Hand-over after the visit to the axis builder.

They make small pick-and-place axes for one large electronics manufacturer, who cuts their price every year. They want an AC servo motor with a built-in absolute encoder, 200,000 a year. They will pay about 80 euros and expect to ask for less each year, so our works cost must start below 55. The axes lie flat: no holding brake. Couplings clamp on a plain round shaft.

**Ratings**
- 200 W: 0.64 N m at 3,000 rpm, 1.91 N m peak, 6,000 rpm at most.
- Their 200 V drive gives 2 A rms continuously and 8 A crest.
- Rotor inertia at most 0.2 × 10⁻⁴ kg m².
- Shaft load while running: 245 N radial at the middle of the shaft end, with 98 N axial. Bearings to last 10,000 h at 3,000 rpm.
- Encoder: 23 bits a turn, angle known at switch-on, turns counted on the cable's battery. 5 V, RS-485.

**Fits**
- 60 mm square flange, pilot 50 h7 and 3 high, four M4 cap screws on a 70 mm circle, put in from the motor's side.
- Shaft 11 h6, ending 30 mm from the mounting face, with an M4 thread 8 deep in its end.
- Their cables end in a 4-pole JN8-type power plug and a 7-pole JN6-type encoder plug. Both enter from the same side.
- At most 90 mm behind the mounting face. Sockets within 50 mm of the shaft axis, without plugs. At most 0.95 kg.

**Surroundings**
- Oil mist and hosing: IP67 with plugs on, except where the shaft comes out.
- 0 to 40 °C running, −20 °C in storage.

We can cast, forge, press, mould, turn, grind, mill, wind, weld, paint and populate boards, here or nearby. Regular suppliers cover extrusions, sintered parts, rubber, magnets, bearings, optics and connectors.

## Design

**What the axis asks for**

0.64 N m at 3,000 rpm is 201 W. The hard limits are the 60 mm flange, 90 mm of length and a 200 V supply that must still drive the motor at 6,000 rpm. The radial load acts 15 mm in front of the mounting face, so the front bearing will carry more than 245 N. At 200,000 a year, dies and moulds pay, and every module left out counts toward the 55 euros.

**A slim rotor inside the stator**

An outer rotor would put the magnets at a larger radius. But an iron ring only 3 mm thick, 50 mm outside and 15 mm long weighs 52 g. At a radius of 23.5 mm that is 0.29 × 10⁻⁴ kg m², over the limit before any magnet is fitted.

So the rotor runs inside, in a 29 mm bore with a stack 24.5 mm long. Rated torque asks for 0.64 / (2π × 0.0145² × 0.0245), about 20 kPa of shear in the gap, which is reasonable for a small motor cooled through its flange. The core adds about 4.6 × 10⁻⁶ kg m², the magnets 4.6 and everything else 5: 0.14 × 10⁻⁴ in all.

Ten poles face twelve teeth. Cogging then repeats every 6°, so the magnets stand in two rows turned 3° apart. Each neodymium magnet weighs 1.42 g and pulls outward with about 7 N at 6,000 rpm. Epoxy holds it, with a glass band over both rows. The band leaves 0.3 mm of running gap.

**Seventy-seven turns under a 200 V ceiling**

A one-piece stator sheet would need a needle to wind through slot openings of about 1.5 mm, with a free lane between the coils. There is no lane to give: the outermost turns come within 0.1 mm of the film in the middle of the slot. Twelve separate T-shaped segments are wound in the open instead, then closed into a ring and laser-welded.

Each tooth takes 77 turns of 0.4 mm copper, with four coils in series per phase. The torque constant is estimated at 0.465 N m/A cold and 0.43 hot. Rated current is then 0.64 / 0.43 = 1.5 A. Back EMF at 6,000 rpm is 0.465 / √3 × 628 = 169 V between lines. Ninety turns would give 197 V and leave almost nothing to drive current with.

A phase measures about 2.9 ohm cold. At 1.5 A and 120 °C the copper gives off about 27 W, which has to leave through frame and flange.

Moulded caps cover the tooth ends and polyester film lines the slots. Twenty-four coil ends tied by hand would cost labour and risk faults, so they rise straight into a ring-shaped board that makes the star; its copper tracks are not in the model yet.

**Holding a steel ring in an aluminium frame**

The frame must be light and lead heat away. The two castings weigh about 0.21 kg in aluminium. Zinc is 2.4 times as dense and would take the motor to about 1.1 kg, over the limit.

Aluminium outgrows steel, so the stator ring is shrunk in with 0.08 mm of grip. After tolerances, 0.007 mm may be left at 100 °C. With a 2.3 mm wall, 15.5 mm of gripped length and friction of 0.15, that still holds about 8 N m against 1.91. At −20 °C the largest grip is about 0.11 mm. If the steel did not yield at all, the frame would see 0.11 / 55 × 71 GPa, about 142 MPa. That mean is close to the alloy's yield strength of about 160 MPa, and the thin middle of each flat can see more. So the slot for the stator's key lies behind the gripped length, where the bore is relieved and filled with resin.

**Bearings 44 mm apart**

The bearing centres lie 9.7 and 53.5 mm behind the mounting face. The front one carries 245 × 68.5 / 43.8 = 383 N, the rear one 138 N. A thin 15 × 24 × 5 bearing would save length, but at a rating of about 2 kN it lasts some 800 h. The 6002 (15 × 32 × 9, about 5.6 kN) lasts (5,600 / 383)³ = 3,100 million turns, or 17,000 h.

The rear 6000 also takes the thrust and the 50 N of the wave washer. Its equivalent load is about 314 N, which again gives about 17,000 h at 4.6 kN. It is bonded in between a shoulder and a circlip, while the front bearing slides in the flange. Heat therefore moves the shaft's front end and hardly changes the encoder gap.

The C45 shaft's nominal stress is highest where its 11 mm end begins to widen: about 25 MPa in bending and peak torque together. The sharp relief before the core sees 21 MPa; even tripled by the notch, that is far below the 250 MPa or so that C45 bears in fatigue.

**An encoder that borrows the motor's bearings**

A closed encoder module brings its own bearings and coupling, which the price will not carry. A magnet on the shaft end is cheaper still, but its one cycle a turn would have to be split into 2²³ steps. A glass disc with 512 lines needs only 2¹⁴ steps per line.

So the disc sits on a hub on the shaft's tail, lit from below and read by a bought chip whose mask lies 0.6 mm above it. A 9-bit track beside the lines gives the angle at switch-on, and a small magnet on the hub counts turns on the battery. Centring the disc within 0.003 mm still leaves 0.003 / 13.8 rad, about 45 seconds of arc. That error is measured on each motor and stored.

**Keeping water out and wires short**

O-rings seal the flange spigot, the cover and the encoder socket. A rubber gasket seals the power socket, and a lip seal runs on the shaft before the front bearing. Tapped holes outside these seals are blind.

The power socket's three phase blades reach through the frame in a plastic nose and plug into the ring board, so no loose phase lead has to be fished out. Earth has a short lead to a screw inside the frame. The encoder harness makes a loop above its board, long enough to lift the cover and unplug it.

**Castings, dies and moulds**

A turned tube with a separate rear wall needs another joint and another fit. The frame is die-cast with its wall instead, and the stator bore and bearing seat are cut in one chucking. The front flange is die-cast too. Castings and moulded parts get draft, and the encoder cover needs one slide for its socket turret. Stator and rotor sheets are blanked from 0.35 mm steel coated with bonding varnish. Shaft and hub are turned from bar.

**Building from the shaft up**

The shaft stands on its tip and takes the balance rings, core and magnets. The front bearing and then the flange go on from the tip's end. The welded stator is shrunk into the hot frame, which is lowered over the rotor and screwed down. The rear bearing goes in after that, from behind, pressed by its inner ring, so no fitting force passes through its balls. Power socket, encoder and cover follow.

For service, two screws free the cover and give access to the encoder. The bearings are greased for life, and the winding is not repairable.

**Check against the brief**

- Flange, pilot, screw circle and thread: met, 60 mm square, 50 × 3, 70 mm and M4 × 8. The pilot's h7 is tighter than ordinary turning and has its own tolerance. Shaft: 30 mm long as asked, but its h6 (10.989 to 11 mm) still needs a tolerance.
- Length: met, 79.5 of 90 mm behind the face. Socket height: met, 43.9 of 50 mm at the encoder socket. Plugs: met, JN8 and JN6 types, both on top.
- Mass: met, 0.82 of 0.95 kg. Inertia: met by calculation, 0.14 of 0.2 × 10⁻⁴ kg m².
- Rated torque, 6,000 rpm and heat at 40 °C: to be tested. Rated torque takes an estimated 1.5 A of the drive's 2 A, and at 11.9 A/mm² the copper works hard. Its 120 °C is assumed: the heat path, iron loss included, has to be worked out before release.
- Peak torque: to be tested. It needs an estimated 6.5 A crest, some saturation included, and about 7 A with the weakest magnets hot; the drive gives 8 A.
- Bearing life: met by calculation, 17,000 h at both bearings against 10,000.
- Encoder: the disc and the bought chip provide 23 bits and the switch-on angle; accuracy to be tested. Turn count, 5 V and RS-485: planned, but their circuits on the encoder board are not drawn yet.
- IP67: to be tested. The shaft's passage is outside it.
- −20 °C storage: to be tested, as the shrink fit is then at its tightest. Its small hot grip stays open: yielding in the thin flats and creep could use up the 0.007 mm. Both must be calculated before release, and the wall or the fit changed if they do.
- Mounting from behind: met, but the M4 screw beside the encoder turret goes in from the side and is turned with a long key.
- Cost: not costed. The die-cast housing, the machine-wound segments and the encoder without bearings serve it. Parts and labour must be added up against the 55 euros, and later yearly cuts found, before dies are ordered.

design.py (build123d, millimetres) builds the pieces and their assembly, and ends with product, the parts list, where each made piece names the folder of its shop programs. Its other words: bodies: what moves as one, the first standing still; joins: how the copies of a body hold; joints: a tree, each at 0 in the pose drawn; flexible: thin and springy; cables: drawn only; order: each copy with the way it comes from, and how far; show: about six seconds of the product at work; stands: false if it is held, hung or bolted down; mounted: what a wall, door or bench holds; set: formed after fitting; in_place: wound, tied or threaded where it sits; yearly: how many are made in a year; spec: the ratings, loads, sizes and flows of such a product; drives: what moves each axis; tools: tool points with their payload; tolerances: datums, sizes and fits that matter, by piece. Part 1 of 2:

FILE: design.py
"""AC servo motor, 60 mm flange, 200 W, 3000 rpm, round shaft, no brake.

The pieces share the motor's own axes: z runs along the shaft from the mounting face to the rear,
y points up to the sockets, and x to the right as seen from behind.
"""

import math

from build123d import *


# ---- Standard faces: 60 mm servo flange, pilot 50 h7, bolt circle 70 for M4, shaft 11 h6 x 30
SIDE, CORNER_R = 60, 5
PILOT_D, PILOT_H, PILOT_PLAY, PILOT_BAND = 50, 3, 0.01, 0.025
MOUNT_PCD, MOUNT_HOLE, MOUNT_CHAMFER = 70, 4.5, 0.25
SHAFT_D, SHAFT_OUT, SHAFT_PLAY = 11, 30, 0.005
END_THREAD, END_THREAD_DEPTH = 4, 8

# ---- Stations along the axis
EAR_Z, SEAM_Z, BODY_Z, LIP_Z, LOBE_Z, REAR_Z = 6.5, 8, 56.5, 60, 76.5, 79.5

# ---- Section of the body: four flats, and corners relieved for the mounting screws
FLAT_W, RELIEF_R, EDGE_R = 40.4, 6, 2.5
DRAFT, CAST_R = 0.5, 0.6
SCREW_OUT, SCREW_ALONG, COVER_SCREW_OUT, COVER_SCREW_ALONG = 26.5, 16.6, 26.2, 16.3
FLANGE_SCREWS = [(-SCREW_ALONG, SCREW_OUT), (-SCREW_OUT, -SCREW_ALONG), (SCREW_ALONG, -SCREW_OUT), (SCREW_OUT, SCREW_ALONG)]
COVER_SCREWS = [(-COVER_SCREW_OUT, COVER_SCREW_ALONG), (COVER_SCREW_OUT, -COVER_SCREW_ALONG)]
COVER_PEG_AT, COVER_PEG_D, COVER_PEG_L, COVER_PEG_HOLE = (COVER_SCREW_ALONG, -COVER_SCREW_OUT), 2.2, 2, 2.5  # the cover seats one way only
M3_CLEAR, BLIND_THREAD, BLIND_DRILL = 3.4, 6.5, 8.5

# ---- Fits
LEAD_IN = 0.4
BEARING_GRIP, BEARING_PLAY = 0.01, 0.01  # journals m5 for C3 bearings, and the floating seat in the flange
REAR_PLAY = 0.02  # filled by retaining compound, so that the encoder's gap has no end play
STATOR_GRIP, STATOR_SEAT_BAND = 0.08, 0.02  # ring sized to 0.01 either way; shrunk at 180 C, and 0.007 to 0.047 is left at 100 C
SLIP = 0.03  # spigots

# ---- Bearings and seals
FRONT_BEARING = (15, 20.4, 21, 32, 9)  # 6002: bore, over the inner ring, inside the outer ring, outside, width
REAR_BEARING = (10, 15.1, 15.7, 26, 8)  # 6000
SEAL_D, SEAL_OD, SEAL_W, SEAL_Z, LIP_GRIP, SEAL_GRIP = 14, 22, 3, 0.5, 0.4, 0.2
WAVE_OD, WAVE_ID, WAVE_T, WAVE_HIGH, WAVE_Z = 31.6, 26.4, 0.4, 1.6, 3.6
FRONT_BEARING_Z = WAVE_Z + WAVE_HIGH
COLLAR_Z = FRONT_BEARING_Z + FRONT_BEARING[4]
REAR_BEARING_Z = 49.5
REAR_SEAT_Z = REAR_BEARING_Z + REAR_BEARING[4]  # the bearing goes in from behind, and its circlip lies here
CLIP_T, CLIP_LUG, CLIP_B, CLIP_HOLE, CLIP_GAP = 1.2, 4.7, 2.8, 2, 5.3
CLIP_GROOVE_D, CLIP_GROOVE_W = 27.2, 1.3  # DIN 472, 26 mm bore
CORD, GROOVE_W, GROOVE_LAND = 1.5, 2, 1.2  # O-rings of flange and cover
FLANGE_RING_D, COVER_RING_D = 53, 50.5
FLANGE_GROOVE_D, COVER_GROOVE_D = 53.1, 50.7

# ---- Front flange
FLANGE_DRAFT = 1
RECESS_D, RECESS_Z, THROAT_D = 28, -0.5, 18
SLOT_W, SLOT_DEPTH = 7, 4
LOCK_WASHER_OD, LOCK_WASHER_T, LOCK_WASHER_B = 6.2, 0.8, 1.3
MOUTH_D, SPIGOT_Z = 55.4, 12.5  # spigot into the frame
HUB_END_Z = 13.5  # over 1.5 clear of the coils
POCKET = [(18.2, 16), (19, 1), (22, 1), (24.1, 3.5), (24.8, 16)]  # cored ring round the bearing hub
RIBS, RIB_T, RIB_Z, CORE_DRAFT = 6, 2.6, 9, 3

# ---- Stator: 12 segments of 70 sheets
TEETH, SHEETS, END_SHEETS, SHEET_T = 12, 70, 5, 0.35
STACK = SHEETS * SHEET_T
STACK_Z = 18.5
STACK_END_Z = STACK_Z + STACK
STATOR_D, BORE_D = 55, 29
TOOTH_W, SLOT_TOP, SLOT_FOOT, SHOE_W, SHOE_T = 4.4, 23.8, 15.7, 6, 0.5
KEY_AT, KEY_R, KEY_PLAY = 26.3, 0.5, 0.03  # rib on one yoke edge, groove on the other
WELD_GROOVE = 0.4  # takes the laser seam between two segments
STATOR_KEY, STATOR_KEY_Y, STATOR_KEY_Z, STATOR_KEY_GRIP = (2, 6), 26.8, STACK_END_Z, 0.01  # DIN 6885 A 2 x 2 x 6, in the frame under the power socket
KEYWAY_W, KEYWAY_Y = 2.05, 26.7  # down the back of every segment
SKIRT_T, SKIRT_L, SKIRT_PLAY = 0.8, 1.7, 0.05  # the end sheets are cut back, so that the caps' skirts lie flush under the liner
LINER_T, LINER_R, LINER_OVER = 0.15, 0.2, 0.2  # it laps each cap by 1.9, which is the shortest way from wire to iron
LIP_Y, LIP_X, FLAP_Y, FLAP_GAP = 15.9, 4, 15.4, 0.02  # its lip covers the shoe, and its flap parts the coil from the next
CROWN, CROWN_R = 0.9, 0.8  # the bridge that the wire runs over
GUIDE_W, GUIDE_GAP, GUIDE_T, GUIDE_H = 12.4, 4.6, 1.4, 4.2
SHOE_GUIDE_W, SHOE_GUIDE_T, SHOE_GUIDE_H = 7.4, 1, 3.2
PLATE_R = 25.9
WIRE_NOTCH, WIRE_NOTCH_MOUTH = 0.42, 0.3  # pinches each end of the coil in line with its hole in the board
STAKE_AT, STAKE_D, STAKE_HEAD_D, STAKE_HEAD_H = (2.6, 24.5), 1.2, 2.2, 0.6
COPPER_D, WIRE, TURN_PITCH, LEAD_R = 0.4, 0.45, 0.47, 0.55  # grade 2 winding wire, under and over its enamel
ROWS, SHORT_ROWS = 16, 9  # counted from the yoke
LAYERS = [range(ROWS), range(ROWS - 2, -1, -1), range(1, ROWS), range(ROWS - 2, -1, -1), range(1, SHORT_ROWS), range(SHORT_ROWS - 2, -1, -1)]
TURNS = [(layer, row) for layer, rows in enumerate(LAYERS) for row in rows]  # 77 a tooth, four teeth a phase: 0.465 N m an ampere cold, 0.43 hot
COIL_TOP = SLOT_TOP - LINER_T - 0.05
COIL_END, COIL_SIDE = TOOTH_W + 2 * (LINER_T - CROWN_R) + 0.04, STACK + 2 * (CROWN - CROWN_R) + 0.04  # the straights of a turn
ROW_Y = [COIL_TOP - WIRE / 2 - row * TURN_PITCH for row in range(ROWS)]
LAYER_R = [CROWN_R + WIRE / 2 + layer * TURN_PITCH for layer in range(len(LAYERS))]
JOGGLE, JOGGLE_R = 16, 1.5
JOGGLE_L = TURN_PITCH / math.tan(math.radians(JOGGLE)) + 2 * JOGGLE_R * math.tan(math.radians(JOGGLE / 2))
START_LEAD, FINISH_LEAD = (0.4, ROW_Y[0] + 2 * LEAD_R + 0.05), (-COIL_END / 2 - LAYER_R[-1], SLOT_TOP + 0.3)
LEAD_SLANT = 45  # the finish steps over into its notch
LEAD_STEP_L = (FINISH_LEAD[1] - ROW_Y[0]) / math.tan(math.radians(LEAD_SLANT)) + 2 * LEAD_R * math.tan(math.radians(LEAD_SLANT / 2))
RING_BOARD_OD, RING_BOARD_ID, RING_BOARD_T = 51.6, 33, 1.2
RING_BOARD_Z = STACK_END_Z + GUIDE_H
RING_BOARD_BACK_Z = RING_BOARD_Z + RING_BOARD_T
LEAD_TOP = STACK + GUIDE_H + RING_BOARD_T + 0.6
LEAD_HOLE, STAKE_HOLE, TERMINAL_HOLE, TERMINAL_Y = 0.8, 1.35, 1, 21.3

# ---- Rotor: 10 poles in two rows
POLES, SKEW, CORE_SHEETS = 10, 3, 72
CORE_L = CORE_SHEETS * SHEET_T
CORE_Z = STACK_Z + (STACK - CORE_L) / 2
CORE_D, CORE_BORE, KNURL_GRIP = 22.8, 14, 0.09
CORE_PIN, CORE_PIN_R, CORE_PIN_HOLE = (2, 24), 9.2, 2.03  # two dowels, half the skew off a pole: the rear sheets are turned over on them
CORE_RIB_W, CORE_RIB_H = 0.6, 1
MAGNET_OD, MAGNET_EDGE, MAGNET_ARC, MAGNET_L = 28.2, 1.3, 32, 12.3  # air gap 0.4; play in the pocket 0.3 along and 0.2 across
MAGNET_BOND, BAND_T = 0.1, 0.1  # toughened epoxy, kept at its thickness by glass beads; the band leaves a running gap of 0.3
MAGNET_Z = [CORE_Z + (row + 0.5) * CORE_L / 2 - MAGNET_L / 2 for row in (0, 1)]
BALANCE_D, BALANCE_T, BALANCE_HOLES, BALANCE_HOLE_D, BALANCE_PCD = 27, 2, 10, 2.5, 20.5

# ---- Shaft
STEP_Z, STEP_R = -3, 1.5  # the shaft end blends into the seal land
COLLAR_D, SPACER_D, TAIL_D, TAIL_PLAY, TAIL_Z = 18, 13, 8, 0.01, 64.2
COLLAR_END_Z = CORE_Z - BALANCE_T
KNURL_END_Z = CORE_Z + CORE_L + BALANCE_T + 0.8
JOURNAL_END_Z = REAR_SEAT_Z - 0.3
NECK_W, NECK_DEPTH = 1.1, 0.2  # grinding reliefs
TAIL_THREAD, TAIL_THREAD_DEPTH = 3, 7.5
CENTRE_LAND = 0.15

# ---- Frame
REAR_EDGE_R = 0.8
MOUTH_Z = 17
GRIP_END_Z = 34  # from here to the shoulder the bore is relieved and holds resin, so that the key's slot lies behind the shrunk wall
BOSS_Z, WALL_Z, FACE_Z = 47.5, 58, 61  # bearing boss and both sides of the rear wall
REAR_ROOM = [(27, STACK_END_Z - 1), (26.8, 53), (22.5, WALL_Z), (16.1, WALL_Z), (15.5, BOSS_Z - 0.5)]  # over 1.5 clear of the board's live pads
SHOULDER_D, REAR_SPIGOT_D = 23.6, 52.9
BASE_SCREW_R, BASE_SCREW_ANGLES, BASE_THREAD = 19, (0, 120, 240), 2.5
EARTH_R, EARTH_ANGLE, EARTH_TURN = 20, 300, 45  # on bare metal
SCREW_BOSS_D, SCREW_BOSS_Z = 6, 55.5
DOWEL_R, DOWEL_ANGLE, DOWEL_HOLE = 19, 205, 2.1
PAD_Y, PAD_L, PAD_W, PAD_R = 29.4, 30, 18, 2.5  # a level seat for the socket in the drafted wall
PAD_THREAD, PAD_THREAD_DEPTH, PAD_DRILL = 2, 3.2, 3.8  # blind, as they lie outside the gasket
PAD_RIB_AT, PAD_RIB_R = (-8.7, 26.5), 2.1  # closes the one nearer the middle
PAD_RIB_ROOM = PAD_RIB_R + 0.45  # the rear caps and the connection board are notched to pass it
LEAD_WINDOW_L, LEAD_WINDOW_W, LEAD_WINDOW_R, LEAD_WINDOW_Z = 13.4, 4, 1.7, 49.5
LABEL_L, LABEL_W, LABEL_T, LABEL_Z = 34, 14, 0.1, 31

# ---- Power socket: 4 poles, after the JN8 series
POWER_X, POWER_Z = 2.5, 45
POWER_L, POWER_W, POWER_H = 26.6, 17, 5
POWER_SHROUD = (14.6, 6.6, 3.7)
POWER_SCREW_X, POWER_SCREW_SEAT = 11, 3.4
POWER_NUTS = (21.6, 12.4)
POWER_PIN_D, POWER_PITCH = 1, 2.8
POWER_PINS = [(k - 1.5) * POWER_PITCH for k in range(4)]  # U, V, W, earth
GASKET_L, GASKET_W, GASKET_R, GASKET_CORD, GASKET_GROOVE = 16.4, 14.2, 2, 1.2, (1.6, 0.9)

# ---- The socket's pins are moulded in and end in blades; the phases pass the frame inside its nose and plug into the connection board
BLADE_W, BLADE_T, BLADE_Z, STRAP_H = 1.2, 0.5, 50.3, 1.8
BLADE_GRIP = 0.2  # the sprung jaws of forks and earth plug stand so much closer than a blade is thick
LOCK_Y, LOCK_D, LOCK_H = 27.4, 0.6, 0.15  # the earth plug's pip drops into a hole in its blade
NOSE_L, NOSE_W, NOSE_Y, BLADE_Y, EARTH_BLADE_Y = 8.6, 1.8, 20.8, 18, 26.4  # Y: how far down each reaches
RECEPTACLE_Y, RECEPTACLE_WALL, RECEPTACLE_PLAY = (17, 22.3), 0.8, 0.1
FORK, EARTH_PLUG, EARTH_PLUG_Y = (1.8, 3, 1.3), (1.8, 3.5, 1.2), 25.7
TERMINALS = [(POWER_X + x, TERMINAL_Y) for x in POWER_PINS[:3]]

# ---- Encoder cover
COVER_SIDE, COVER_FLAT_W, COVER_WALL = 59.2, 39.6, 2
COVER_BORE_D, BELLY_D, DOME_D = 53.1, 58, 55.8
TURRET_X, TURRET_L, TURRET_Z, TURRET_W, TURRET_FOOT, TURRET_Y = -13.9, 19.4, 63.5, 15.4, 19, 34.6
TURRET_MID_Z = TURRET_Z + TURRET_W / 2
SCOOP_AT, SCOOP_R = (-25.8, 23.5), 4
LEDGE_X, LEDGE_Y = 7, 33.2
LEDGE_POCKET = (9, 2.8, 13)
WELL_D = 11
CORE_OUT, CORE_OUT_DEPTH, CORE_OUT_SHORT = [(27.9, 7.5), (27.9, 18), (22.9, 18)], 17.5, 7  # one in each corner of a flat
CORE_OUT_BY_SCREW = [(27.9, 7), (27.9, 12.6), (25.3, 12.6)]  # leaves a whole boss round the sleeve
SLEEVE_D, SLEEVE_BORE, SLEEVE_GRIP = 4.5, 3.2, 0.05  # steel from the screw's head to the frame, so that no plastic is clamped
NOTCH_Y, NOTCH_L, NOTCH_W, NOTCH_DEPTH = -16, 4.5, 2.8, 0.5
DIMPLE_Z, DIMPLE_D, DIMPLE_DEPTH = 59, 1.4, 0.2

# ---- Encoder socket: 7 poles, after the JN6 series
SIGNAL_H, SIGNAL_SLOPE, SIGNAL_SHROUD = 4.2, 1.2, (10.4, 6.8, 5.1)
SIGNAL_CORNER_X, SIGNAL_CORNER_FRONT, SIGNAL_CORNER_REAR = 7.6, 4.6, 5.5
SIGNAL_SCREWS = [(SIGNAL_CORNER_X, SIGNAL_CORNER_FRONT), (-SIGNAL_CORNER_X, -SIGNAL_CORNER_REAR)]
SIGNAL_NUTS = [(-x, y) for x, y in SIGNAL_SCREWS]
SIGNAL_SCREW_SEAT, SIGNAL_PILOT_D, SIGNAL_PILOT_DEPTH = 2.8, 1.3, 6.2
SIGNAL_PIN_D, SIGNAL_PITCH, SIGNAL_TAIL = 0.6, 0.9, -1.5
SIGNAL_PINS = [((3 - k) * SIGNAL_PITCH, SIGNAL_PITCH * (-1) ** k) for k in range(7)]
SIGNAL_RING_D, SIGNAL_CORD, SIGNAL_GROOVE = 11.5, 1.2, (1.6, 0.9)
NUT_D, NUT_L, NUT_THREAD = 3, 3, 2  # M2 inserts for the plugs' screws

# ---- Encoder
BASE_D, BASE_WALL, BASE_HOLE_D, BASE_PILOT_L, BASE_PLAY = 48, 1.5, 15, 2, 0.2
CRUSH_RIBS, CRUSH_RIB_R, CRUSH = 6, 0.5, 0.03  # centre the base without play in the bearing's own bore
FLOOR_Z = FACE_Z + BASE_WALL
POST_R, POST_ANGLES, POST_D, POST_HOLE = 21.4, (60, 180, 300), 4.6, 1.8
BOARD_PEG_ANGLES, BOARD_PEG_POST, BOARD_PEG_D, BOARD_PEG_HOLE = (30, 210), 3.4, 1.5, 1.55  # hold the sensor within 0.1 of its place
DISC_D, DISC_BORE, DISC_T, DISC_Z = 36, 14, 1, 66.7
DISC_PLAY, DISC_LAND_D, DISC_BOND = 0.1, 14.8, 0.15  # the bore stays dry, free to be centred and for the hub to grow; a thick elastic bond holds the face
CODE_BITS = 6  # the disc has 9 bits and 512 lines, each split into 2^14 steps: 23 bits a turn; 6 bits and 64 lines are drawn
SLITS, SLIT_W, TRACK_R, TRACK_L, INDEX_R, INDEX_L = 2**CODE_BITS, 0.6, 13.8, 2, 9, 1
CODE_R, CODE_L, CODE_W = 11.2, 1.2, 0.95
HUB_NOSE_D, HUB_FLANGE_D, HUB_FLANGE_T, HUB_WEB, HUB_RIM_H = 13, 16.8, 1, 2, 1.5
TURN_MAGNET = (12, 6, 2)
BEAM_R = 11.7  # the light path lies under the axis
LED_SIDE, LED_T, LED_PITCH, LED_LEAD_D, LED_LEAD_R = 7.6, 2.2, 2.5, 0.5, 20.5
LENS_D, LENS_H, NEST_WALL = 7.4, 1.3, 1  # the beam covers both tracks and the index
SENSOR_W, SENSOR_L, SENSOR_T, MASK_T = 7, 8.4, 1.3, 0.4
BOARD_Z, BOARD_D, BOARD_T, BOARD_HOLE = 70, 48.6, 1.6, 2.4  # leaves 0.6 between mask and disc
BOARD_TOP_Z = BOARD_Z + BOARD_T
HEADER_AT, HEADER, PLUG = (-11.5, 12), (9, 4.3, 2.9), (8, 5, 1.9)  # JST SH, 7 ways
TAG_HOLE, TAG_RING, TAG_T, TAG_EYE_AT, TAG_W, TAG_EYE = 3.2, 5.5, 0.3, 10.5, 3, 1.4
TAG_Z = SCREW_BOSS_Z - TAG_T

UP = (Align.CENTER, Align.CENTER, Align.MIN)
DOWN = (Align.CENTER, Align.CENTER, Align.MAX)


def level(z):
    return Plane.XY.offset(z)


def deck(x, y, z):
    """A plane on top of the motor: its normal points up, its own y to the front."""
    return Plane((x, y, z), x_dir=(1, 0, 0), z_dir=(0, 1, 0))


def polar(r, angle):
    return r * math.cos(math.radians(angle)), r * math.sin(math.radians(angle))


def lean(length, angle=DRAFT):
    return length * math.tan(math.radians(angle))


def half_section(*points, rounded=(), radius=0):
    """A closed outline of (r, z) points, ready to revolve about z."""
    with BuildSketch(Plane.XZ) as outline:
        with BuildLine():
            Polyline(*points, close=True)
        make_face()
        if rounded:
            fillet([outline.vertices().sort_by_distance((r, z, 0))[0] for r, z in rounded], radius)
    return outline.sketch


def body_section(side, flat):
    with BuildSketch() as outline:
        Rectangle(side, flat)
        Rectangle(flat, side)
        fillet(outline.vertices().group_by(lambda v: round(v.X**2 + v.Y**2))[0], RELIEF_R)
        fillet(outline.vertices().group_by(lambda v: round(v.X**2 + v.Y**2))[-1], EDGE_R)
    return outline.sketch


def drafted(sketch, plane, height, angle=DRAFT):
    """The sketch raised from the plane, its walls leaning in."""
    with BuildPart() as prism:
        extrude(plane * sketch, amount=height, dir=plane.z_dir)
        walls = prism.faces().filter_by(lambda f: abs(f.normal_at().dot(plane.z_dir)) < 0.01)
        draft(walls, plane, angle)
    return prism.part


def rounded_box(length, width, radius=0):
    with BuildSketch() as outline:
        RectangleRounded(length, width, radius) if radius else Rectangle(length, width)
    return outline.sketch


def tapped_hole(plane, thread, pitch, thread_depth, drill_depth):
    """A blind tapped hole with its drill point; the plane's normal points into the metal."""
    core = (thread - pitch) / 2
    with BuildPart() as hole:
        revolve(half_section((0, 0), (thread / 2, 0), (thread / 2, thread_depth), (core, thread_depth), (core, drill_depth), (0, drill_depth + lean(core, 20))), Axis.Z)
    return plane * hole.part


# ======================================================================== housing


def flange_plate(start=0):
    """The square plate, with its ears set back from the seam."""
    side = SIDE + 2 * lean(-start, FLANGE_DRAFT)
    with BuildPart() as behind_ears:
        with BuildSketch(level(EAR_Z)):
            Rectangle(SIDE + 4, SIDE + 4)
            add(body_section(SIDE, FLAT_W), mode=Mode.SUBTRACT)
        extrude(amount=SEAM_Z)
        fillet(behind_ears.faces().sort_by(Axis.Z)[0].inner_wires()[0].edges(), CAST_R)
    with BuildPart() as plate:
        add(drafted(rounded_box(side, side, CORNER_R), level(start), SEAM_Z - 2 * start, FLANGE_DRAFT))
        add(behind_ears.part, mode=Mode.SUBTRACT)
    return plate.part


def flange_pocket():
    with BuildPart() as pocket:
        revolve(half_section(*POCKET, rounded=POCKET[1:4], radius=1), Axis.Z)
        with PolarLocations(21.5, RIBS):
            add(drafted(rounded_box(10, RIB_T), level(0), RIB_Z, CORE_DRAFT), mode=Mode.SUBTRACT)
        fillet(pocket.faces().filter_by(GeomType.PLANE).filter_by_position(Axis.Z, 2, RIB_Z + 0.1).edges(), CAST_R)
    return pocket.part


def flange_spigot_outline():
    r, groove, z = (MOUTH_D - SLIP) / 2, FLANGE_GROOVE_D / 2, SEAM_Z + GROOVE_LAND
    return [(r, SEAM_Z), (r, z), (groove, z), (groove, z + GROOVE_W), (r, z + GROOVE_W), (r, SPIGOT_Z - LEAD_IN), (r - LEAD_IN, SPIGOT_Z)]


def flange_bore_outline():
    seat = (FRONT_BEARING[3] + BEARING_PLAY) / 2
    return [(seat + LEAD_IN, HUB_END_Z), (seat, HUB_END_Z - LEAD_IN), (seat, WAVE_Z), (SEAL_OD / 2 + LEAD_IN, WAVE_Z), (SEAL_OD / 2, WAVE_Z - LEAD_IN), (SEAL_OD / 2, SEAL_Z), (THROAT_D / 2, SEAL_Z)]


def flange_recess_outline():
    return [(RECESS_D / 2 + LEAD_IN, -PILOT_H), (RECESS_D / 2, LEAD_IN - PILOT_H), (RECESS_D / 2, RECESS_Z), (THROAT_D / 2, RECESS_Z)]


def make_front_flange():
    with BuildPart() as flange:
        add(flange_plate())
        pilot = (PILOT_D - PILOT_PLAY) / 2
        revolve(half_section((0, -PILOT_H), (pilot - LEAD_IN, -PILOT_H), (pilot, LEAD_IN - PILOT_H), (pilot, 0), (0, 0)), Axis.Z)
        revolve(half_section((0, SEAM_Z), *flange_spigot_outline(), (21, SPIGOT_Z), (21, HUB_END_Z), (0, HUB_END_Z)), Axis.Z)
        add(flange_pocket(), mode=Mode.SUBTRACT)
        revolve(half_section((0, HUB_END_Z), *flange_bore_outline(), *flange_recess_outline()[::-1], (0, -PILOT_H)), Axis.Z, mode=Mode.SUBTRACT)
        with BuildSketch():  # screw slots, open to the edges
            with PolarLocations(0, 4):
                with Locations((-SCREW_ALONG, SCREW_OUT + SLOT_W / 2)):
                    SlotCenterToCenter(SLOT_W, SLOT_W, rotation=90)
        extrude(amount=SLOT_DEPTH, mode=Mode.SUBTRACT)
        with Locations(*FLANGE_SCREWS):
            Hole(M3_CLEAR / 2)
        with PolarLocations(MOUNT_PCD / 2, 4, 45):
            Hole(MOUNT_HOLE / 2)
            Cone(MOUNT_HOLE / 2 + MOUNT_CHAMFER, MOUNT_HOLE / 2, MOUNT_CHAMFER, align=UP, mode=Mode.SUBTRACT)
    return flange.part


def frame_skin(start=SEAM_Z):
    grow = 2 * lean(SEAM_Z - start)
    with BuildPart() as skin:
        add(drafted(body_section(SIDE + grow, FLAT_W + grow), level(start), BODY_Z - start))
        fillet(skin.faces().sort_by(Axis.Z)[-1].edges(), REAR_EDGE_R)
    return skin.part


def frame_rear_room():
    """The cast room behind the stator, with the bosses for the encoder's screws and the earth screw."""
    with BuildPart() as room:
        revolve(half_section(*REAR_ROOM, (0, REAR_ROOM[-1][1]), (0, REAR_ROOM[0][1]), rounded=REAR_ROOM[1:4], radius=1), Axis.Z)
        spots = [(BASE_SCREW_R, angle) for angle in BASE_SCREW_ANGLES] + [(EARTH_R, EARTH_ANGLE)]
        with Locations(*[Location((*polar(r, angle), 0), (0, 0, angle)) for r, angle in spots]):  # each runs from the bearing boss to the wall
            add(drafted(rounded_box(12, SCREW_BOSS_D + 0.4), Plane((1, 0, WALL_Z + 1), (1, 0, 0), (0, 0, -1)), WALL_Z + 1 - SCREW_BOSS_Z, 2 * CORE_DRAFT), mode=Mode.SUBTRACT)
        fillet(room.faces().filter_by(GeomType.PLANE).filter_by_position(Axis.Z, SCREW_BOSS_Z - 0.1, WALL_Z - 0.1).edges(), CAST_R)
        with Locations((*PAD_RIB_AT, STACK_END_Z - 1)):
            Cone(PAD_RIB_R, PAD_RIB_R + lean(WALL_Z - STACK_END_Z, 2 * DRAFT), WALL_Z - STACK_END_Z, align=UP, mode=Mode.SUBTRACT)
    return room.part


def frame_bore_outline():
    mouth, r = MOUTH_D / 2, STATOR_D / 2
    return [(mouth + LEAD_IN, SEAM_Z), (mouth, SEAM_Z + 2 * LEAD_IN), (mouth, MOUTH_Z), (r, MOUTH_Z + 2 * LEAD_IN),
            (r, GRIP_END_Z), (r + NECK_DEPTH, GRIP_END_Z + 0.6), (r + NECK_DEPTH, STACK_END_Z)]


def frame_seat_outline():
    """The bearing's shoulder, a relief, and the seat, which runs out through the rear face."""
    seat, hole, relief = (REAR_BEARING[3] + REAR_PLAY) / 2, SHOULDER_D / 2, REAR_BEARING_Z + CLIP_GROOVE_W
    return [(hole + LEAD_IN, BOSS_Z), (hole, BOSS_Z + LEAD_IN), (hole, REAR_BEARING_Z), (seat + NECK_DEPTH, REAR_BEARING_Z), (seat + NECK_DEPTH, relief), (seat, relief),
            (seat, FACE_Z - LEAD_IN), (seat + LEAD_IN, FACE_Z)]


def frame_spigot_outline():
    r, groove, z = REAR_SPIGOT_D / 2, COVER_GROOVE_D / 2, BODY_Z + GROOVE_LAND
    return [(r, BODY_Z), (r, z), (groove, z), (groove, z + GROOVE_W), (r, z + GROOVE_W), (r, FACE_Z - LEAD_IN), (r - LEAD_IN, FACE_Z)]


def make_frame():
    with BuildPart() as frame:
        add(frame_skin())
        revolve(half_section((0, BODY_Z), *frame_spigot_outline(), (0, FACE_Z)), Axis.Z)
        revolve(half_section((0, SEAM_Z), *frame_bore_outline(), (20, STACK_END_Z), (20, BOSS_Z), *frame_seat_outline(), (0, FACE_Z)), Axis.Z, mode=Mode.SUBTRACT)
        add(frame_rear_room(), mode=Mode.SUBTRACT)
        with Locations((0, 0, REAR_SEAT_Z)):
            Cylinder(CLIP_GROOVE_D / 2, CLIP_GROOVE_W, align=UP, mode=Mode.SUBTRACT)
        for x, y in FLANGE_SCREWS:
            add(tapped_hole(Plane((x, y, SEAM_Z)), 3, 0.5, BLIND_THREAD, BLIND_DRILL), mode=Mode.SUBTRACT)
        for x, y in COVER_SCREWS:
            add(tapped_hole(-Plane((x, y, BODY_Z)), 3, 0.5, BLIND_THREAD, BLIND_DRILL), mode=Mode.SUBTRACT)
        with Locations((*COVER_PEG_AT, BODY_Z)):
            Hole(COVER_PEG_HOLE / 2, COVER_PEG_L + 0.5)
        with BuildSketch(level(FACE_Z)):
            with Locations(*[polar(BASE_SCREW_R, a) for a in BASE_SCREW_ANGLES]):
                Circle(BASE_THREAD / 2)
            with Locations(polar(EARTH_R, EARTH_ANGLE)):
                Circle(3 / 2)
            with Locations(polar(DOWEL_R, DOWEL_ANGLE)):
                Circle(DOWEL_HOLE / 2)
        extrude(amount=SCREW_BOSS_Z - FACE_Z, mode=Mode.SUBTRACT)
        pad = deck(POWER_X, PAD_Y, POWER_Z)
        extrude(pad * rounded_box(PAD_L, PAD_W, PAD_R), amount=1, mode=Mode.SUBTRACT)
        with BuildSketch(pad):
            with Locations((0, POWER_Z - LEAD_WINDOW_Z)):
                RectangleRounded(LEAD_WINDOW_L, LEAD_WINDOW_W, LEAD_WINDOW_R)
            with Locations((-POWER_X, POWER_Z - STATOR_KEY_Z)):
                SlotOverall(STATOR_KEY[1], STATOR_KEY[0] - STATOR_KEY_GRIP, rotation=90)
        extrude(amount=-9, mode=Mode.SUBTRACT)
        for side in (-1, 1):
            add(tapped_hole(-deck(POWER_X + side * POWER_SCREW_X, PAD_Y, POWER_Z), PAD_THREAD, 0.4, PAD_THREAD_DEPTH, PAD_DRILL), mode=Mode.SUBTRACT)
    return frame.part


def cover_skin():
    """The cover's outer body: it follows the frame, is cut back below, and rises into the turret."""
    with BuildPart() as skin:
        add(drafted(body_section(COVER_SIDE, COVER_FLAT_W), level(BODY_Z), LOBE_Z - BODY_Z))
        fillet(skin.faces().sort_by(Axis.Z)[-1].edges(), 0.6)
        with BuildSketch(level(LIP_Z)):  # behind its lip the lower flat gives way to a round belly
            with Locations((0, -COVER_FLAT_W / 2 - 0.7)):
                Rectangle(COVER_SIDE - 2 * EDGE_R, 12, align=(Align.CENTER, Align.MAX))
        extrude(amount=LOBE_Z - LIP_Z, mode=Mode.SUBTRACT)
        revolve(half_section((0, LIP_Z), (BELLY_D / 2, LIP_Z), (BELLY_D / 2 - lean(LOBE_Z - LIP_Z), LOBE_Z - 1), (DOME_D / 2, LOBE_Z), (DOME_D / 2 - 0.1, REAR_Z), (0, REAR_Z),
                             rounded=[(DOME_D / 2, REAR_Z)], radius=1.5), Axis.Z)
        with BuildSketch() as plan:  # the turret narrows a little to the rear
            Trapezoid(TURRET_L, TURRET_W + 2 * lean(TURRET_Y - TURRET_FOOT), 90 - DRAFT, rotation=180)
            fillet(plan.vertices(), 1)
        add(drafted(plan.sketch, deck(TURRET_X, TURRET_FOOT, TURRET_MID_Z), TURRET_Y - TURRET_FOOT))
        ledge = LEDGE_X - TURRET_X - TURRET_L / 2 + 2
        add(drafted(rounded_box(ledge, 10, 0.6), Plane((LEDGE_X - ledge / 2, LEDGE_Y - 5, TURRET_Z + 1)), TURRET_W - 1.2))
        with Locations((*SCOOP_AT, TURRET_Z - 0.5)):  # keeps the way to the mounting screw free
            Cone(SCOOP_R, SCOOP_R + lean(20), 20, align=UP, mode=Mode.SUBTRACT)
    return skin.part


def core_out(corners, depth):
    with BuildSketch() as outline:
        Polygon(*corners, align=None)
        fillet(outline.vertices(), 0.8)
    return drafted(outline.sketch, level(BODY_Z), depth)


def sleeve_pin():
    """Half of a sleeve's hole; the two halves meet in a waist that grips it."""
    waist, length = (SLEEVE_D - SLEEVE_GRIP) / 2, (LOBE_Z - BODY_Z) / 2
    with BuildPart() as pin:
        revolve(half_section((0, 0), (waist + lean(length), 0), (waist, length), (0, length)), Axis.Z)
    return pin.part


def cover_room():
    """All that the cover's main core forms: the encoder's room, the screw holes, the core-outs and the pry notch."""
    r, z = COVER_BORE_D / 2, REAR_Z - COVER_WALL
    with BuildPart() as room:
        revolve(half_section((0, BODY_Z), (r + LEAD_IN, BODY_Z), (r, BODY_Z + 2 * LEAD_IN), (r - lean(z - BODY_Z), z), (0, z), rounded=[(r, z)], radius=1.5), Axis.Z)
        for turn in (0, 90, 180):
            add(core_out(CORE_OUT, CORE_OUT_SHORT if turn == 90 else CORE_OUT_DEPTH).rotate(Axis.Z, turn))
            add(mirror(core_out(CORE_OUT if turn == 90 else CORE_OUT_BY_SCREW, CORE_OUT_DEPTH), Plane.XZ, mode=Mode.PRIVATE).rotate(Axis.Z, turn))
        with Locations(*[(x, y, BODY_Z) for x, y in COVER_SCREWS]):
            add(sleeve_pin())
        with Locations((-COVER_SIDE / 2, NOTCH_Y, BODY_Z)):
            Box(2 * NOTCH_DEPTH, NOTCH_L, NOTCH_W, align=UP)
    return room.part


def cover_well():
    """The way for the harness up through the turret, and a hole in each corner: two take the socket's screws, two core out the wall."""
    with BuildPart() as well:
        with Locations(deck(TURRET_X, TURRET_Y, TURRET_MID_Z)):
            Cone(WELL_D / 2 - lean(20), WELL_D / 2, 20, align=DOWN)
            with Locations(*SIGNAL_SCREWS, *SIGNAL_NUTS):
                Cone(SIGNAL_PILOT_D / 2 - 0.03, SIGNAL_PILOT_D / 2 + 0.03, SIGNAL_PILOT_DEPTH, align=DOWN)
    return well.part


def make_encoder_cover():
    with BuildPart() as cover:
        add(cover_skin())
        add(cover_room(), mode=Mode.SUBTRACT)
        add(cover_well(), mode=Mode.SUBTRACT)
        with Locations(*[-Plane((x, y, LOBE_Z)) for x, y in COVER_SCREWS]):
            add(sleeve_pin(), mode=Mode.SUBTRACT)
        with Locations((*COVER_PEG_AT, BODY_Z)):
            Cone(COVER_PEG_D / 2 - 0.15, COVER_PEG_D / 2, COVER_PEG_L, align=DOWN)
        with Locations(Plane((lean(DIMPLE_Z - BODY_Z) - COVER_SIDE / 2 + DIMPLE_DEPTH, 0, DIMPLE_Z), z_dir=(-1, 0, 0))):
            Cone(DIMPLE_D / 2 - DIMPLE_DEPTH, DIMPLE_D / 2 + DIMPLE_DEPTH, 2 * DIMPLE_DEPTH, align=UP, mode=Mode.SUBTRACT)
        length, width, depth = LEDGE_POCKET
        add(drafted(rounded_box(length, width, 1), -Plane((LEDGE_X - COVER_WALL - length / 2, LEDGE_Y - 1.7 - width / 2, REAR_Z)), depth), mode=Mode.SUBTRACT)
    return cover.part


def make_label():
    with BuildPart() as label:
        extrude(rounded_box(LABEL_L, LABEL_W, 0.5), amount=LABEL_T)
    return label.part


# ======================================================================== stator


def shoe_y():
    return math.sqrt((BORE_D / 2) ** 2 - (SHOE_W / 2) ** 2)


def stator_sheet_outline(cut_back=0):
    """One T-shaped segment, its tooth along y."""
    half, outer, bore, shoe = 180 / TEETH, (STATOR_D + STATOR_GRIP) / 2, BORE_D / 2, shoe_y()
    x, top, aside = TOOTH_W / 2 - cut_back, SLOT_TOP + cut_back, half - math.degrees(WELD_GROOVE / outer)
    with BuildSketch() as outline:
        with BuildLine():
            flank = Polyline((SHOE_W / 2, shoe), (SHOE_W / 2, shoe + SHOE_T), (x, SLOT_FOOT), (x, top), (lean(top, half), top), polar(outer - WELD_GROOVE, 90 - half), polar(outer, 90 - aside))
            mirror(flank, Plane.YZ)
            ThreePointArc(polar(outer, 90 - aside), (0, outer), polar(outer, 90 + aside))
            ThreePointArc((SHOE_W / 2, shoe), (0, bore), (-SHOE_W / 2, shoe))
        make_face()
        fillet([outline.vertices().sort_by_distance((side * x, top, 0))[0] for side in (-1, 1)], 0.3)
        with Locations(polar(KEY_AT, 90 + half)):
            Circle(KEY_R)
        with Locations(polar(KEY_AT, 90 - half)):
            Circle(KEY_R + KEY_PLAY, mode=Mode.SUBTRACT)
        with Locations((0, KEYWAY_Y)):
            RectangleRounded(KEYWAY_W, KEYWAY_W, 0.2, align=(Align.CENTER, Align.MIN), mode=Mode.SUBTRACT)
    return outline.sketch


def make_stator_lamination():
    with BuildPart() as sheet:
        extrude(stator_sheet_outline(), amount=SHEET_T)
    return sheet.part


def make_stator_end_lamination():
    with BuildPart() as sheet:
        extrude(stator_sheet_outline(SKIRT_T + SKIRT_PLAY), amount=SHEET_T)
    return sheet.part


def liner_corners(inset=0):
    """The film's outer face, or its inner: the lip over the shoe, up the tooth, along the yoke, and the flap down the middle of the slot."""
    half = 180 / TEETH
    flap = lambda y: (lean(y, half) - (FLAP_GAP + inset) / math.cos(math.radians(half)), y)
    x, low, high = TOOTH_W / 2 + inset, LIP_Y + inset, SLOT_TOP - inset
    return [(LIP_X, low), (x, low), (x, high), flap(high), flap(FLAP_Y + inset * math.sin(math.radians(half)))]


def make_slot_liner():
    """Film that wraps one side of the coil, centred on the stack. The flap stands open for winding and is drawn shut"""
    outside, inside = liner_corners(), liner_corners(LINER_T)
    with BuildPart() as liner:
        with BuildSketch():
            with BuildLine():
                FilletPolyline(*outside, radius=LINER_R + LINER_T)
                FilletPolyline(*inside, radius=LINER_R)
                Line(outside[0], inside[0])
                Line(outside[-1], inside[-1])
            make_face()
        extrude(amount=STACK / 2 + LINER_OVER, both=True)
    return liner.part


def skirt_outline():
    """Lines both sides of the tooth in the end sheets, from the shoe to the yoke's edge."""
    x, back, foot, top = TOOTH_W / 2, TOOTH_W / 2 - SKIRT_T, LIP_Y - SHOE_GUIDE_T, SLOT_TOP + SKIRT_T
    toe = back + (SHOE_W / 2 - back) * (SLOT_FOOT - foot) / (SLOT_FOOT - shoe_y() - SHOE_T)
    with BuildSketch() as outline:
        Polygon((toe + SKIRT_PLAY, foot), (SHOE_GUIDE_W / 2, foot), (SHOE_GUIDE_W / 2, LIP_Y), (x, LIP_Y), (x, SLOT_TOP), (GUIDE_W / 2, SLOT_TOP), (GUIDE_W / 2, top), (back, top),
                (back, SLOT_FOOT + SKIRT_PLAY), align=None)
        fillet(outline.vertices().sort_by_distance((back, top, 0))[0], 0.3)
        mirror(about=Plane.YZ)
    return outline.sketch


def insulator_body():
    """Cap for one end of a tooth, on z = 0: a closed bridge for the wire between two guides, and two skirts that straddle the tooth."""
    with BuildPart() as cap:
        with Locations((0, (SLOT_TOP + LIP_Y) / 2)):
            Box(TOOTH_W, SLOT_TOP - LIP_Y + 1, CROWN, align=UP)
        fillet(cap.edges().filter_by(Axis.Y).group_by(Axis.Z)[-1], CROWN_R)
        with BuildSketch():
            Circle(PLATE_R)
            with Locations((0, SLOT_TOP)):
                Rectangle(GUIDE_W, 5, align=(Align.CENTER, Align.MIN), mode=Mode.INTERSECT)
        extrude(amount=CROWN)
        with Locations((0, LIP_Y - SHOE_GUIDE_T / 2)):
            add(drafted(rounded_box(SHOE_GUIDE_W, SHOE_GUIDE_T), Plane.XY, SHOE_GUIDE_H))
        extrude(skirt_outline(), amount=SKIRT_L, dir=(0, 0, -1))
    return cap.part


def outer_guide(left, right):
    return drafted(rounded_box(right - left, GUIDE_T), Plane(((left + right) / 2, SLOT_TOP + GUIDE_T / 2, 0)), GUIDE_H)


def make_front_insulator():
    with BuildPart() as cap:
        add(insulator_body())
        add(outer_guide(-GUIDE_W / 2, -GUIDE_GAP / 2))
        add(outer_guide(GUIDE_GAP / 2, GUIDE_W / 2))
    return cap.part


def notched_insulator():
    """The rear cap's guide has a notch for each end of the coil, and one corner is relieved for the frame's rib."""
    with BuildPart() as cap:
        add(insulator_body())
        add(outer_guide(-GUIDE_W / 2, GUIDE_W / 2))
        with BuildSketch(level(CROWN)):
            with Locations(*[(x, SLOT_TOP) for x, _ in (START_LEAD, FINISH_LEAD)]):
                Rectangle(WIRE_NOTCH, 3 * GUIDE_T)
                RegularPolygon(WIRE_NOTCH / 2 + WIRE_NOTCH_MOUTH, 4)
        extrude(amount=GUIDE_H, mode=Mode.SUBTRACT)
        with Locations(Rot(0, 0, -360 / TEETH) * Pos(*PAD_RIB_AT)):
            Cone(PAD_RIB_ROOM, PAD_RIB_ROOM + lean(GUIDE_H), GUIDE_H, align=UP, mode=Mode.SUBTRACT)
    return cap.part


def make_rear_insulator():
    """Its stud leads the connection board onto the coil's ends, and is heat-staked over it."""
    with BuildPart() as cap:
        add(notched_insulator())
        with Locations((*STAKE_AT, GUIDE_H)):
            Cylinder(STAKE_D / 2, RING_BOARD_T, align=UP)
            with Locations((0, 0, RING_BOARD_T)):
                Cone(STAKE_HEAD_D / 2, STAKE_HEAD_D / 2 - 0.3, STAKE_HEAD_H, align=UP)
    return cap.part


def coil_path():
    """The wire's centre line; z = 0 is the front of the stack. It joggles to the next row across the rear end, and climbs to the next layer in the corner before."""
    x, front, rear = COIL_END / 2, (STACK - COIL_SIDE) / 2, (STACK + COIL_SIDE) / 2
    down, right, up, left = (0, 0, -1), (1, 0, 0), (0, 0, 1), (-1, 0, 0)
    run, rise = polar(JOGGLE_R, 90 - JOGGLE)[0], JOGGLE_R - polar(JOGGLE_R, JOGGLE)[0]
    crown = rear + LAYER_R[0]
    bends = [Edge.make_tangent_arc((*START_LEAD, crown + LEAD_R), down, (START_LEAD[0], START_LEAD[1] - LEAD_R, crown)),
             Edge.make_tangent_arc((START_LEAD[0], ROW_Y[0] + LEAD_R, crown), (0, -1, 0), (START_LEAD[0] + LEAD_R, ROW_Y[0], crown))]
    for (layer, row), following in zip(TURNS, [*TURNS[1:], None]):
        r, y = LAYER_R[layer], ROW_Y[row]
        bends += [Edge.make_tangent_arc((x, y, rear + r), right, (x + r, y, rear)),
                  Edge.make_tangent_arc((x + r, y, front), down, (x, y, front - r)),
                  Edge.make_tangent_arc((-x, y, front - r), left, (-x - r, y, front))]
        if following:
            climb, next_y = LAYER_R[following[0]], ROW_Y[following[1]]
            z, aside = rear + climb, math.copysign(rise, next_y - y)
            bends += [Edge.make_tangent_arc((-x - r, y, rear), up, (climb - x - r, y, z)),
                      Edge.make_tangent_arc((-JOGGLE_L / 2, y, z), right, (run - JOGGLE_L / 2, y + aside, z)),
                      Edge.make_tangent_arc((JOGGLE_L / 2, next_y, z), left, (JOGGLE_L / 2 - run, next_y - aside, z)).reversed()]
    (x, y), low, high = FINISH_LEAD, STACK + CROWN, STACK + CROWN + LEAD_STEP_L
    run, rise = polar(LEAD_R, 90 - LEAD_SLANT)[0], LEAD_R - polar(LEAD_R, LEAD_SLANT)[0]
    bends += [Edge.make_tangent_arc((x, ROW_Y[0], low), up, (x, ROW_Y[0] + rise, low + run)),
              Edge.make_tangent_arc((x, y, high), down, (x, y - rise, high - run)).reversed()]
    ends = [(*START_LEAD, LEAD_TOP), *[bend @ end for bend in bends for end in (0, 1)], (*FINISH_LEAD, LEAD_TOP)]
    straights = [Edge.make_line(a, b) for a, b in zip(ends[::2], ends[1::2])]
    return Wire([edge for pair in zip(straights, bends) for edge in pair] + straights[-1:])


def make_coil():
    """Six layers, stepped to fill the slot; both ends rise through their notches and the board."""
    with BuildPart() as coil:
        with BuildSketch(Plane((*START_LEAD, LEAD_TOP))):
            Circle(WIRE / 2)
        sweep(path=coil_path(), clean=False)
    return coil.part


def make_connection_board():
    with BuildPart() as board:
        with BuildSketch():
            Circle(RING_BOARD_OD / 2)
            Circle(RING_BOARD_ID / 2, mode=Mode.SUBTRACT)
            with PolarLocations(0, TEETH):
                with Locations(START_LEAD, FINISH_LEAD):
                    Circle(LEAD_HOLE / 2, mode=Mode.SUBTRACT)
                with Locations(STAKE_AT):
                    Circle(STAKE_HOLE / 2, mode=Mode.SUBTRACT)
            with Locations(*TERMINALS):
                Circle(TERMINAL_HOLE / 2, mode=Mode.SUBTRACT)
            with Locations(PAD_RIB_AT):
                Circle(PAD_RIB_ROOM, mode=Mode.SUBTRACT)
        extrude(amount=RING_BOARD_T)
    return board.part


# ======================================================================== rotor


def shaft_front_outline():
    """From the tip to the collar."""
    end, land, journal, collar = (SHAFT_D - SHAFT_PLAY) / 2, SEAL_D / 2, (FRONT_BEARING[0] + BEARING_GRIP) / 2, COLLAR_D / 2
    return [(end - LEAD_IN, -SHAFT_OUT), (end, LEAD_IN - SHAFT_OUT), (end, STEP_Z), (land, STEP_Z + STEP_R), (land, WAVE_Z + LEAD_IN), (journal, FRONT_BEARING_Z),
            (journal, COLLAR_Z - NECK_W), (journal - NECK_DEPTH, COLLAR_Z - NECK_W), (journal - NECK_DEPTH, COLLAR_Z), (collar - 0.3, COLLAR_Z), (collar, COLLAR_Z + 0.3)]


def shaft_rear_outline():
    """From the collar to the encoder's end."""
    seat, spacer, journal, tail = (CORE_BORE + KNURL_GRIP) / 2, SPACER_D / 2, (REAR_BEARING[0] + BEARING_GRIP) / 2, (TAIL_D - TAIL_PLAY) / 2
    return [(COLLAR_D / 2, COLLAR_END_Z), (seat - NECK_DEPTH, COLLAR_END_Z), (seat - NECK_DEPTH, COLLAR_END_Z + 0.6), (seat, COLLAR_END_Z + 0.6), (seat, KNURL_END_Z), (spacer, KNURL_END_Z + 1.5),
            (spacer, REAR_BEARING_Z), (journal - NECK_DEPTH, REAR_BEARING_Z), (journal - NECK_DEPTH, REAR_BEARING_Z + NECK_W), (journal, REAR_BEARING_Z + NECK_W),
            (journal, JOURNAL_END_Z - LEAD_IN), (journal - LEAD_IN, JOURNAL_END_Z), (tail, JOURNAL_END_Z), (tail, TAIL_Z - LEAD_IN), (tail - LEAD_IN, TAIL_Z)]

def make_shaft():
    with BuildPart() as shaft:
        revolve(half_section((0, -SHAFT_OUT), *shaft_front_outline(), *shaft_rear_outline(), (0, TAIL_Z), rounded=[(SHAFT_D / 2, STEP_Z)], radius=STEP_R), Axis.Z)
        add(tapped_hole(level(-SHAFT_OUT), END_THREAD, 0.7, END_THREAD_DEPTH, END_THREAD_DEPTH + 2.5), mode=Mode.SUBTRACT)
        add(tapped_hole(-level(TAIL_Z), TAIL_THREAD, 0.5, TAIL_THREAD_DEPTH, TAIL_THREAD_DEPTH + 2), mode=Mode.SUBTRACT)
        for end, thread in ((level(-SHAFT_OUT), END_THREAD), (-level(TAIL_Z), TAIL_THREAD)):
            with Locations(end):  # 60 degree centres
                Cone(thread / 2 + CENTRE_LAND, thread / 2 + CENTRE_LAND - lean(1, 30), 1, align=UP, mode=Mode.SUBTRACT)
    return shaft.part


def rotor_sheet_outline():
    with BuildSketch() as outline:
        Circle(CORE_D / 2)
        with PolarLocations(CORE_D / 2, POLES, 180 / POLES):  # ribs that space the magnets
            Rectangle(2 * CORE_RIB_H, CORE_RIB_W)
    return outline.sketch


def make_rotor_lamination():
    with BuildPart() as sheet:
        extrude(rotor_sheet_outline(), amount=SHEET_T)
        Hole(CORE_BORE / 2)
        with PolarLocations(CORE_PIN_R, 2, SKEW / 2):
            Hole(CORE_PIN_HOLE / 2)
    return sheet.part


def make_magnet():
    """Thick in the middle and thin at the edges, for a sinusoidal field."""
    seat, half = CORE_D / 2 + MAGNET_BOND, MAGNET_ARC / 2
    with BuildPart() as magnet:
        with BuildSketch():
            with BuildLine():
                ThreePointArc(polar(seat, -half), (seat, 0), polar(seat, half))
                Line(polar(seat, half), polar(seat + MAGNET_EDGE, half))
                ThreePointArc(polar(seat + MAGNET_EDGE, half), (MAGNET_OD / 2, 0), polar(seat + MAGNET_EDGE, -half))
                Line(polar(seat + MAGNET_EDGE, -half), polar(seat, -half))
            make_face()
        extrude(amount=MAGNET_L)
    return magnet.part


def make_magnet_band():
    """Glass tape, wound over both rows of magnets and cured."""
    with BuildPart() as band:
        Cylinder(MAGNET_OD / 2 + BAND_T, MAGNET_Z[1] + MAGNET_L - MAGNET_Z[0], align=UP)
        Hole(MAGNET_OD / 2)
    return band.part


def make_balance_ring():
    with BuildPart() as ring:
        Cylinder(BALANCE_D / 2, BALANCE_T, align=UP)
        Hole(CORE_BORE / 2)
        with PolarLocations(BALANCE_PCD / 2, BALANCE_HOLES):  # take the balancing putty, which is left out
            Hole(BALANCE_HOLE_D / 2)
    return ring.part


# ======================================================================== encoder


def make_encoder_base():
    r, height = BASE_D / 2, BOARD_Z - FACE_Z
    seat = (REAR_BEARING[3] + REAR_PLAY) / 2
    pilot, peg, nest = seat - BASE_PLAY / 2, (DOWEL_HOLE - BASE_PLAY) / 2, LED_SIDE + BASE_PLAY
    with BuildPart() as base:
        revolve(half_section((BASE_HOLE_D / 2, FACE_Z), (r, FACE_Z), (r - lean(height, 2 * DRAFT), BOARD_Z), (r - BASE_WALL + lean(height, 2 * DRAFT), BOARD_Z), (r - BASE_WALL, FLOOR_Z), (BASE_HOLE_D / 2, FLOOR_Z),
                             rounded=[(r - BASE_WALL, FLOOR_Z)], radius=0.4), Axis.Z)
        revolve(half_section((pilot, FACE_Z), (pilot, FACE_Z - BASE_PILOT_L + 0.3), (pilot - 0.3, FACE_Z - BASE_PILOT_L), (pilot - 1.2, FACE_Z - BASE_PILOT_L), (pilot - 1.3, FACE_Z)), Axis.Z)
        with Locations((0, 0, FACE_Z - BASE_PILOT_L + LEAD_IN)):
            with PolarLocations(seat + CRUSH - CRUSH_RIB_R, CRUSH_RIBS):
                Cylinder(CRUSH_RIB_R, BASE_PILOT_L - LEAD_IN, align=UP)
                Cone(CRUSH_RIB_R / 2, CRUSH_RIB_R, 0.2, align=DOWN)
        with Locations(*[(*polar(POST_R, a), BOARD_Z) for a in BOARD_PEG_ANGLES]):
            Cone(BOARD_PEG_POST / 2, BOARD_PEG_POST / 2 - lean(height), height - 1, align=DOWN)
            Cylinder(BOARD_PEG_D / 2, BOARD_T, align=UP)
            with Locations((0, 0, BOARD_T)):
                Cone(BOARD_PEG_D / 2, BOARD_PEG_D / 2 - 0.3, 0.5, align=UP)
        with Locations((*polar(DOWEL_R, DOWEL_ANGLE), FACE_Z)):
            Cone(peg - 0.1, peg, 2, align=DOWN)
        with Locations(*[(*polar(POST_R, a), BOARD_Z) for a in POST_ANGLES]):
            Cone(POST_D / 2, POST_D / 2 - lean(height), height - 1, align=DOWN)
            Cone(POST_HOLE / 2 - 0.06, POST_HOLE / 2 + 0.02, BOARD_Z - FLOOR_Z, align=DOWN, mode=Mode.SUBTRACT)
        with BuildSketch(level(FLOOR_Z)):  # nest for the LED, open toward the hub and for the leads
            with Locations((0, -BEAM_R - NEST_WALL)):
                RectangleRounded(nest + 2 * NEST_WALL, nest, 0.4)
            with Locations((0, -BEAM_R)):
                Rectangle(nest, nest, mode=Mode.SUBTRACT)
                Rectangle(LED_PITCH + 1.2, LED_SIDE, align=(Align.CENTER, Align.MAX), mode=Mode.SUBTRACT)
        extrude(amount=LED_T)
        with Locations(*[(*polar(BASE_SCREW_R, a), FLOOR_Z) for a in BASE_SCREW_ANGLES]):
            Hole(2.8 / 2)
    return base.part


def hub_outline():
    """The outside: the nose that clamps the bearing, the flange with its step for the bond and its land for the disc, and the rim."""
    nose, flange, land, rim, top = HUB_NOSE_D / 2, HUB_FLANGE_D / 2, DISC_LAND_D / 2, DISC_BORE / 2 - DISC_PLAY, DISC_Z + HUB_RIM_H
    return [(nose - 0.3, REAR_SEAT_Z), (nose, REAR_SEAT_Z + 0.3), (nose, DISC_Z - HUB_FLANGE_T), (flange, DISC_Z - HUB_FLANGE_T), (flange, DISC_Z - DISC_BOND),
            (land + 0.2, DISC_Z - DISC_BOND), (land, DISC_Z), (rim, DISC_Z), (rim, top - 0.3), (rim - 0.3, top)]


def make_disc_hub():
    pocket, top, web = TURN_MAGNET[0] / 2 + 0.1, DISC_Z + HUB_RIM_H, DISC_Z - HUB_WEB
    with BuildPart() as hub:
        revolve(half_section(*hub_outline(), (pocket, top), (pocket, DISC_Z), (M3_CLEAR / 2, DISC_Z), (M3_CLEAR / 2, web), (TAIL_D / 2, web),
                             (TAIL_D / 2, REAR_SEAT_Z + 0.3), (TAIL_D / 2 + 0.3, REAR_SEAT_Z)), Axis.Z)
    return hub.part


def ring_code():
    """One bit for each line. No run of CODE_BITS bits comes twice in a turn, so that the run under the sensor names the line at rest."""
    code, runs = "0" * CODE_BITS, set()
    while len(code) < SLITS:
        code += "0" if code[1 - CODE_BITS:] + "1" in runs else "1"
        runs.add(code[-CODE_BITS:])
    return code


def make_code_disc():
    with BuildPart() as disc:
        Cylinder(DISC_D / 2, DISC_T, align=UP)
        Hole(DISC_BORE / 2)
        chamfer(disc.edges().filter_by(GeomType.CIRCLE), 0.15)
        with BuildSketch(level(DISC_T)):  # clear windows in the chrome: the line track, the absolute code track and the index
            with PolarLocations(TRACK_R, SLITS):
                Rectangle(TRACK_L, SLIT_W)
            with Locations(*[place for place, bit in zip(PolarLocations(CODE_R, SLITS), ring_code()) if bit == "1"]):
                Rectangle(CODE_L, CODE_W)
            with Locations((0, INDEX_R)):
                Rectangle(SLIT_W, INDEX_L)
        extrude(amount=-0.1, mode=Mode.SUBTRACT)
    return disc.part


def make_mask():
    """Chrome on glass, aligned on the sensor by its maker. Its clear fields are drawn as openings, and each grating as one slit"""
    pitch = 360 / SLITS
    with BuildPart() as mask:
        with BuildSketch():
            with Locations((0, -BEAM_R)):
                RectangleRounded(SENSOR_W, SENSOR_L, 0.4)
            with PolarLocations(TRACK_R, 4, 270 - 9 / 8 * pitch, 3 * pitch):  # a quarter of a line out of step: sine, cosine and their opposites
                SlotOverall(TRACK_L, SLIT_W, mode=Mode.SUBTRACT)
            with BuildLine(mode=Mode.PRIVATE) as run:
                CenterArc((0, 0), CODE_R, 270 - (CODE_BITS - 1) / 2 * pitch, (CODE_BITS - 1) * pitch)
            SlotArc(run.edge(), CODE_L, mode=Mode.SUBTRACT)
            with Locations((0, -INDEX_R)):
                SlotOverall(INDEX_L, SLIT_W, rotation=90, mode=Mode.SUBTRACT)
        extrude(amount=MASK_T)
    return mask.part


def make_encoder_board():
    with BuildPart() as board:
        Cylinder(BOARD_D / 2, BOARD_T, align=UP)
        with Locations(*[polar(POST_R, a) for a in POST_ANGLES]):
            Hole(BOARD_HOLE / 2)
        with Locations(*[polar(POST_R, a) for a in BOARD_PEG_ANGLES]):
            Hole(BOARD_PEG_HOLE / 2)
        with Locations((0, -LED_LEAD_R)):
            with GridLocations(LED_PITCH, 0, 2, 1):
                Hole(LEAD_HOLE / 2)
    return board.part


def make_led():
    """Side-looking infrared emitter with a collimating lens, its leads formed up to the board."""
    lens_r = (LENS_H**2 + LENS_D**2 / 4) / (2 * LENS_H)
    with BuildPart() as led:
        Box(LED_SIDE, LED_SIDE, LED_T, align=UP)
        with BuildSketch(Plane.XZ):
            with BuildLine():
                RadiusArc((0, LED_T + LENS_H), (LENS_D / 2, LED_T), lens_r)
                Polyline((LENS_D / 2, LED_T), (0, LED_T), (0, LED_T + LENS_H))
            make_face()
        revolve(axis=Axis.Z)
        for x in (-LED_PITCH / 2, LED_PITCH / 2):
            with BuildLine() as lead:
                FilletPolyline((x, 0, LED_T / 2), (x, BEAM_R - LED_LEAD_R, LED_T / 2), (x, BEAM_R - LED_LEAD_R, BOARD_TOP_Z + 0.8 - FLOOR_Z), radius=1)
            with BuildSketch(Plane((x, 0, LED_T / 2), z_dir=(0, -1, 0))):
                Circle(LED_LEAD_D / 2)
            sweep(path=lead.line)
    return led.part


def make_photo_sensor():
    with BuildPart() as sensor:
        Box(SENSOR_W, SENSOR_L, SENSOR_T, align=DOWN)
    return sensor.part


def make_turn_magnet():
    outside, inside, thick = TURN_MAGNET
    with BuildPart() as magnet:
        Cylinder(outside / 2, thick, align=UP)
        Hole(inside / 2)
        fillet(magnet.edges().filter_by(GeomType.CIRCLE), 0.2)
    return magnet.part


def make_board_header():
    with BuildPart() as header:
        Box(*HEADER, align=UP)
        with Locations((0, 0.8, HEADER[2] / 2)):
            Box(PLUG[0], HEADER[1], PLUG[2], mode=Mode.SUBTRACT)
            with Locations((PLUG[0] / 2, 0, 0.4)):  # keyway
                Box(0.6, HEADER[1], 0.6, mode=Mode.SUBTRACT)
    return header.part
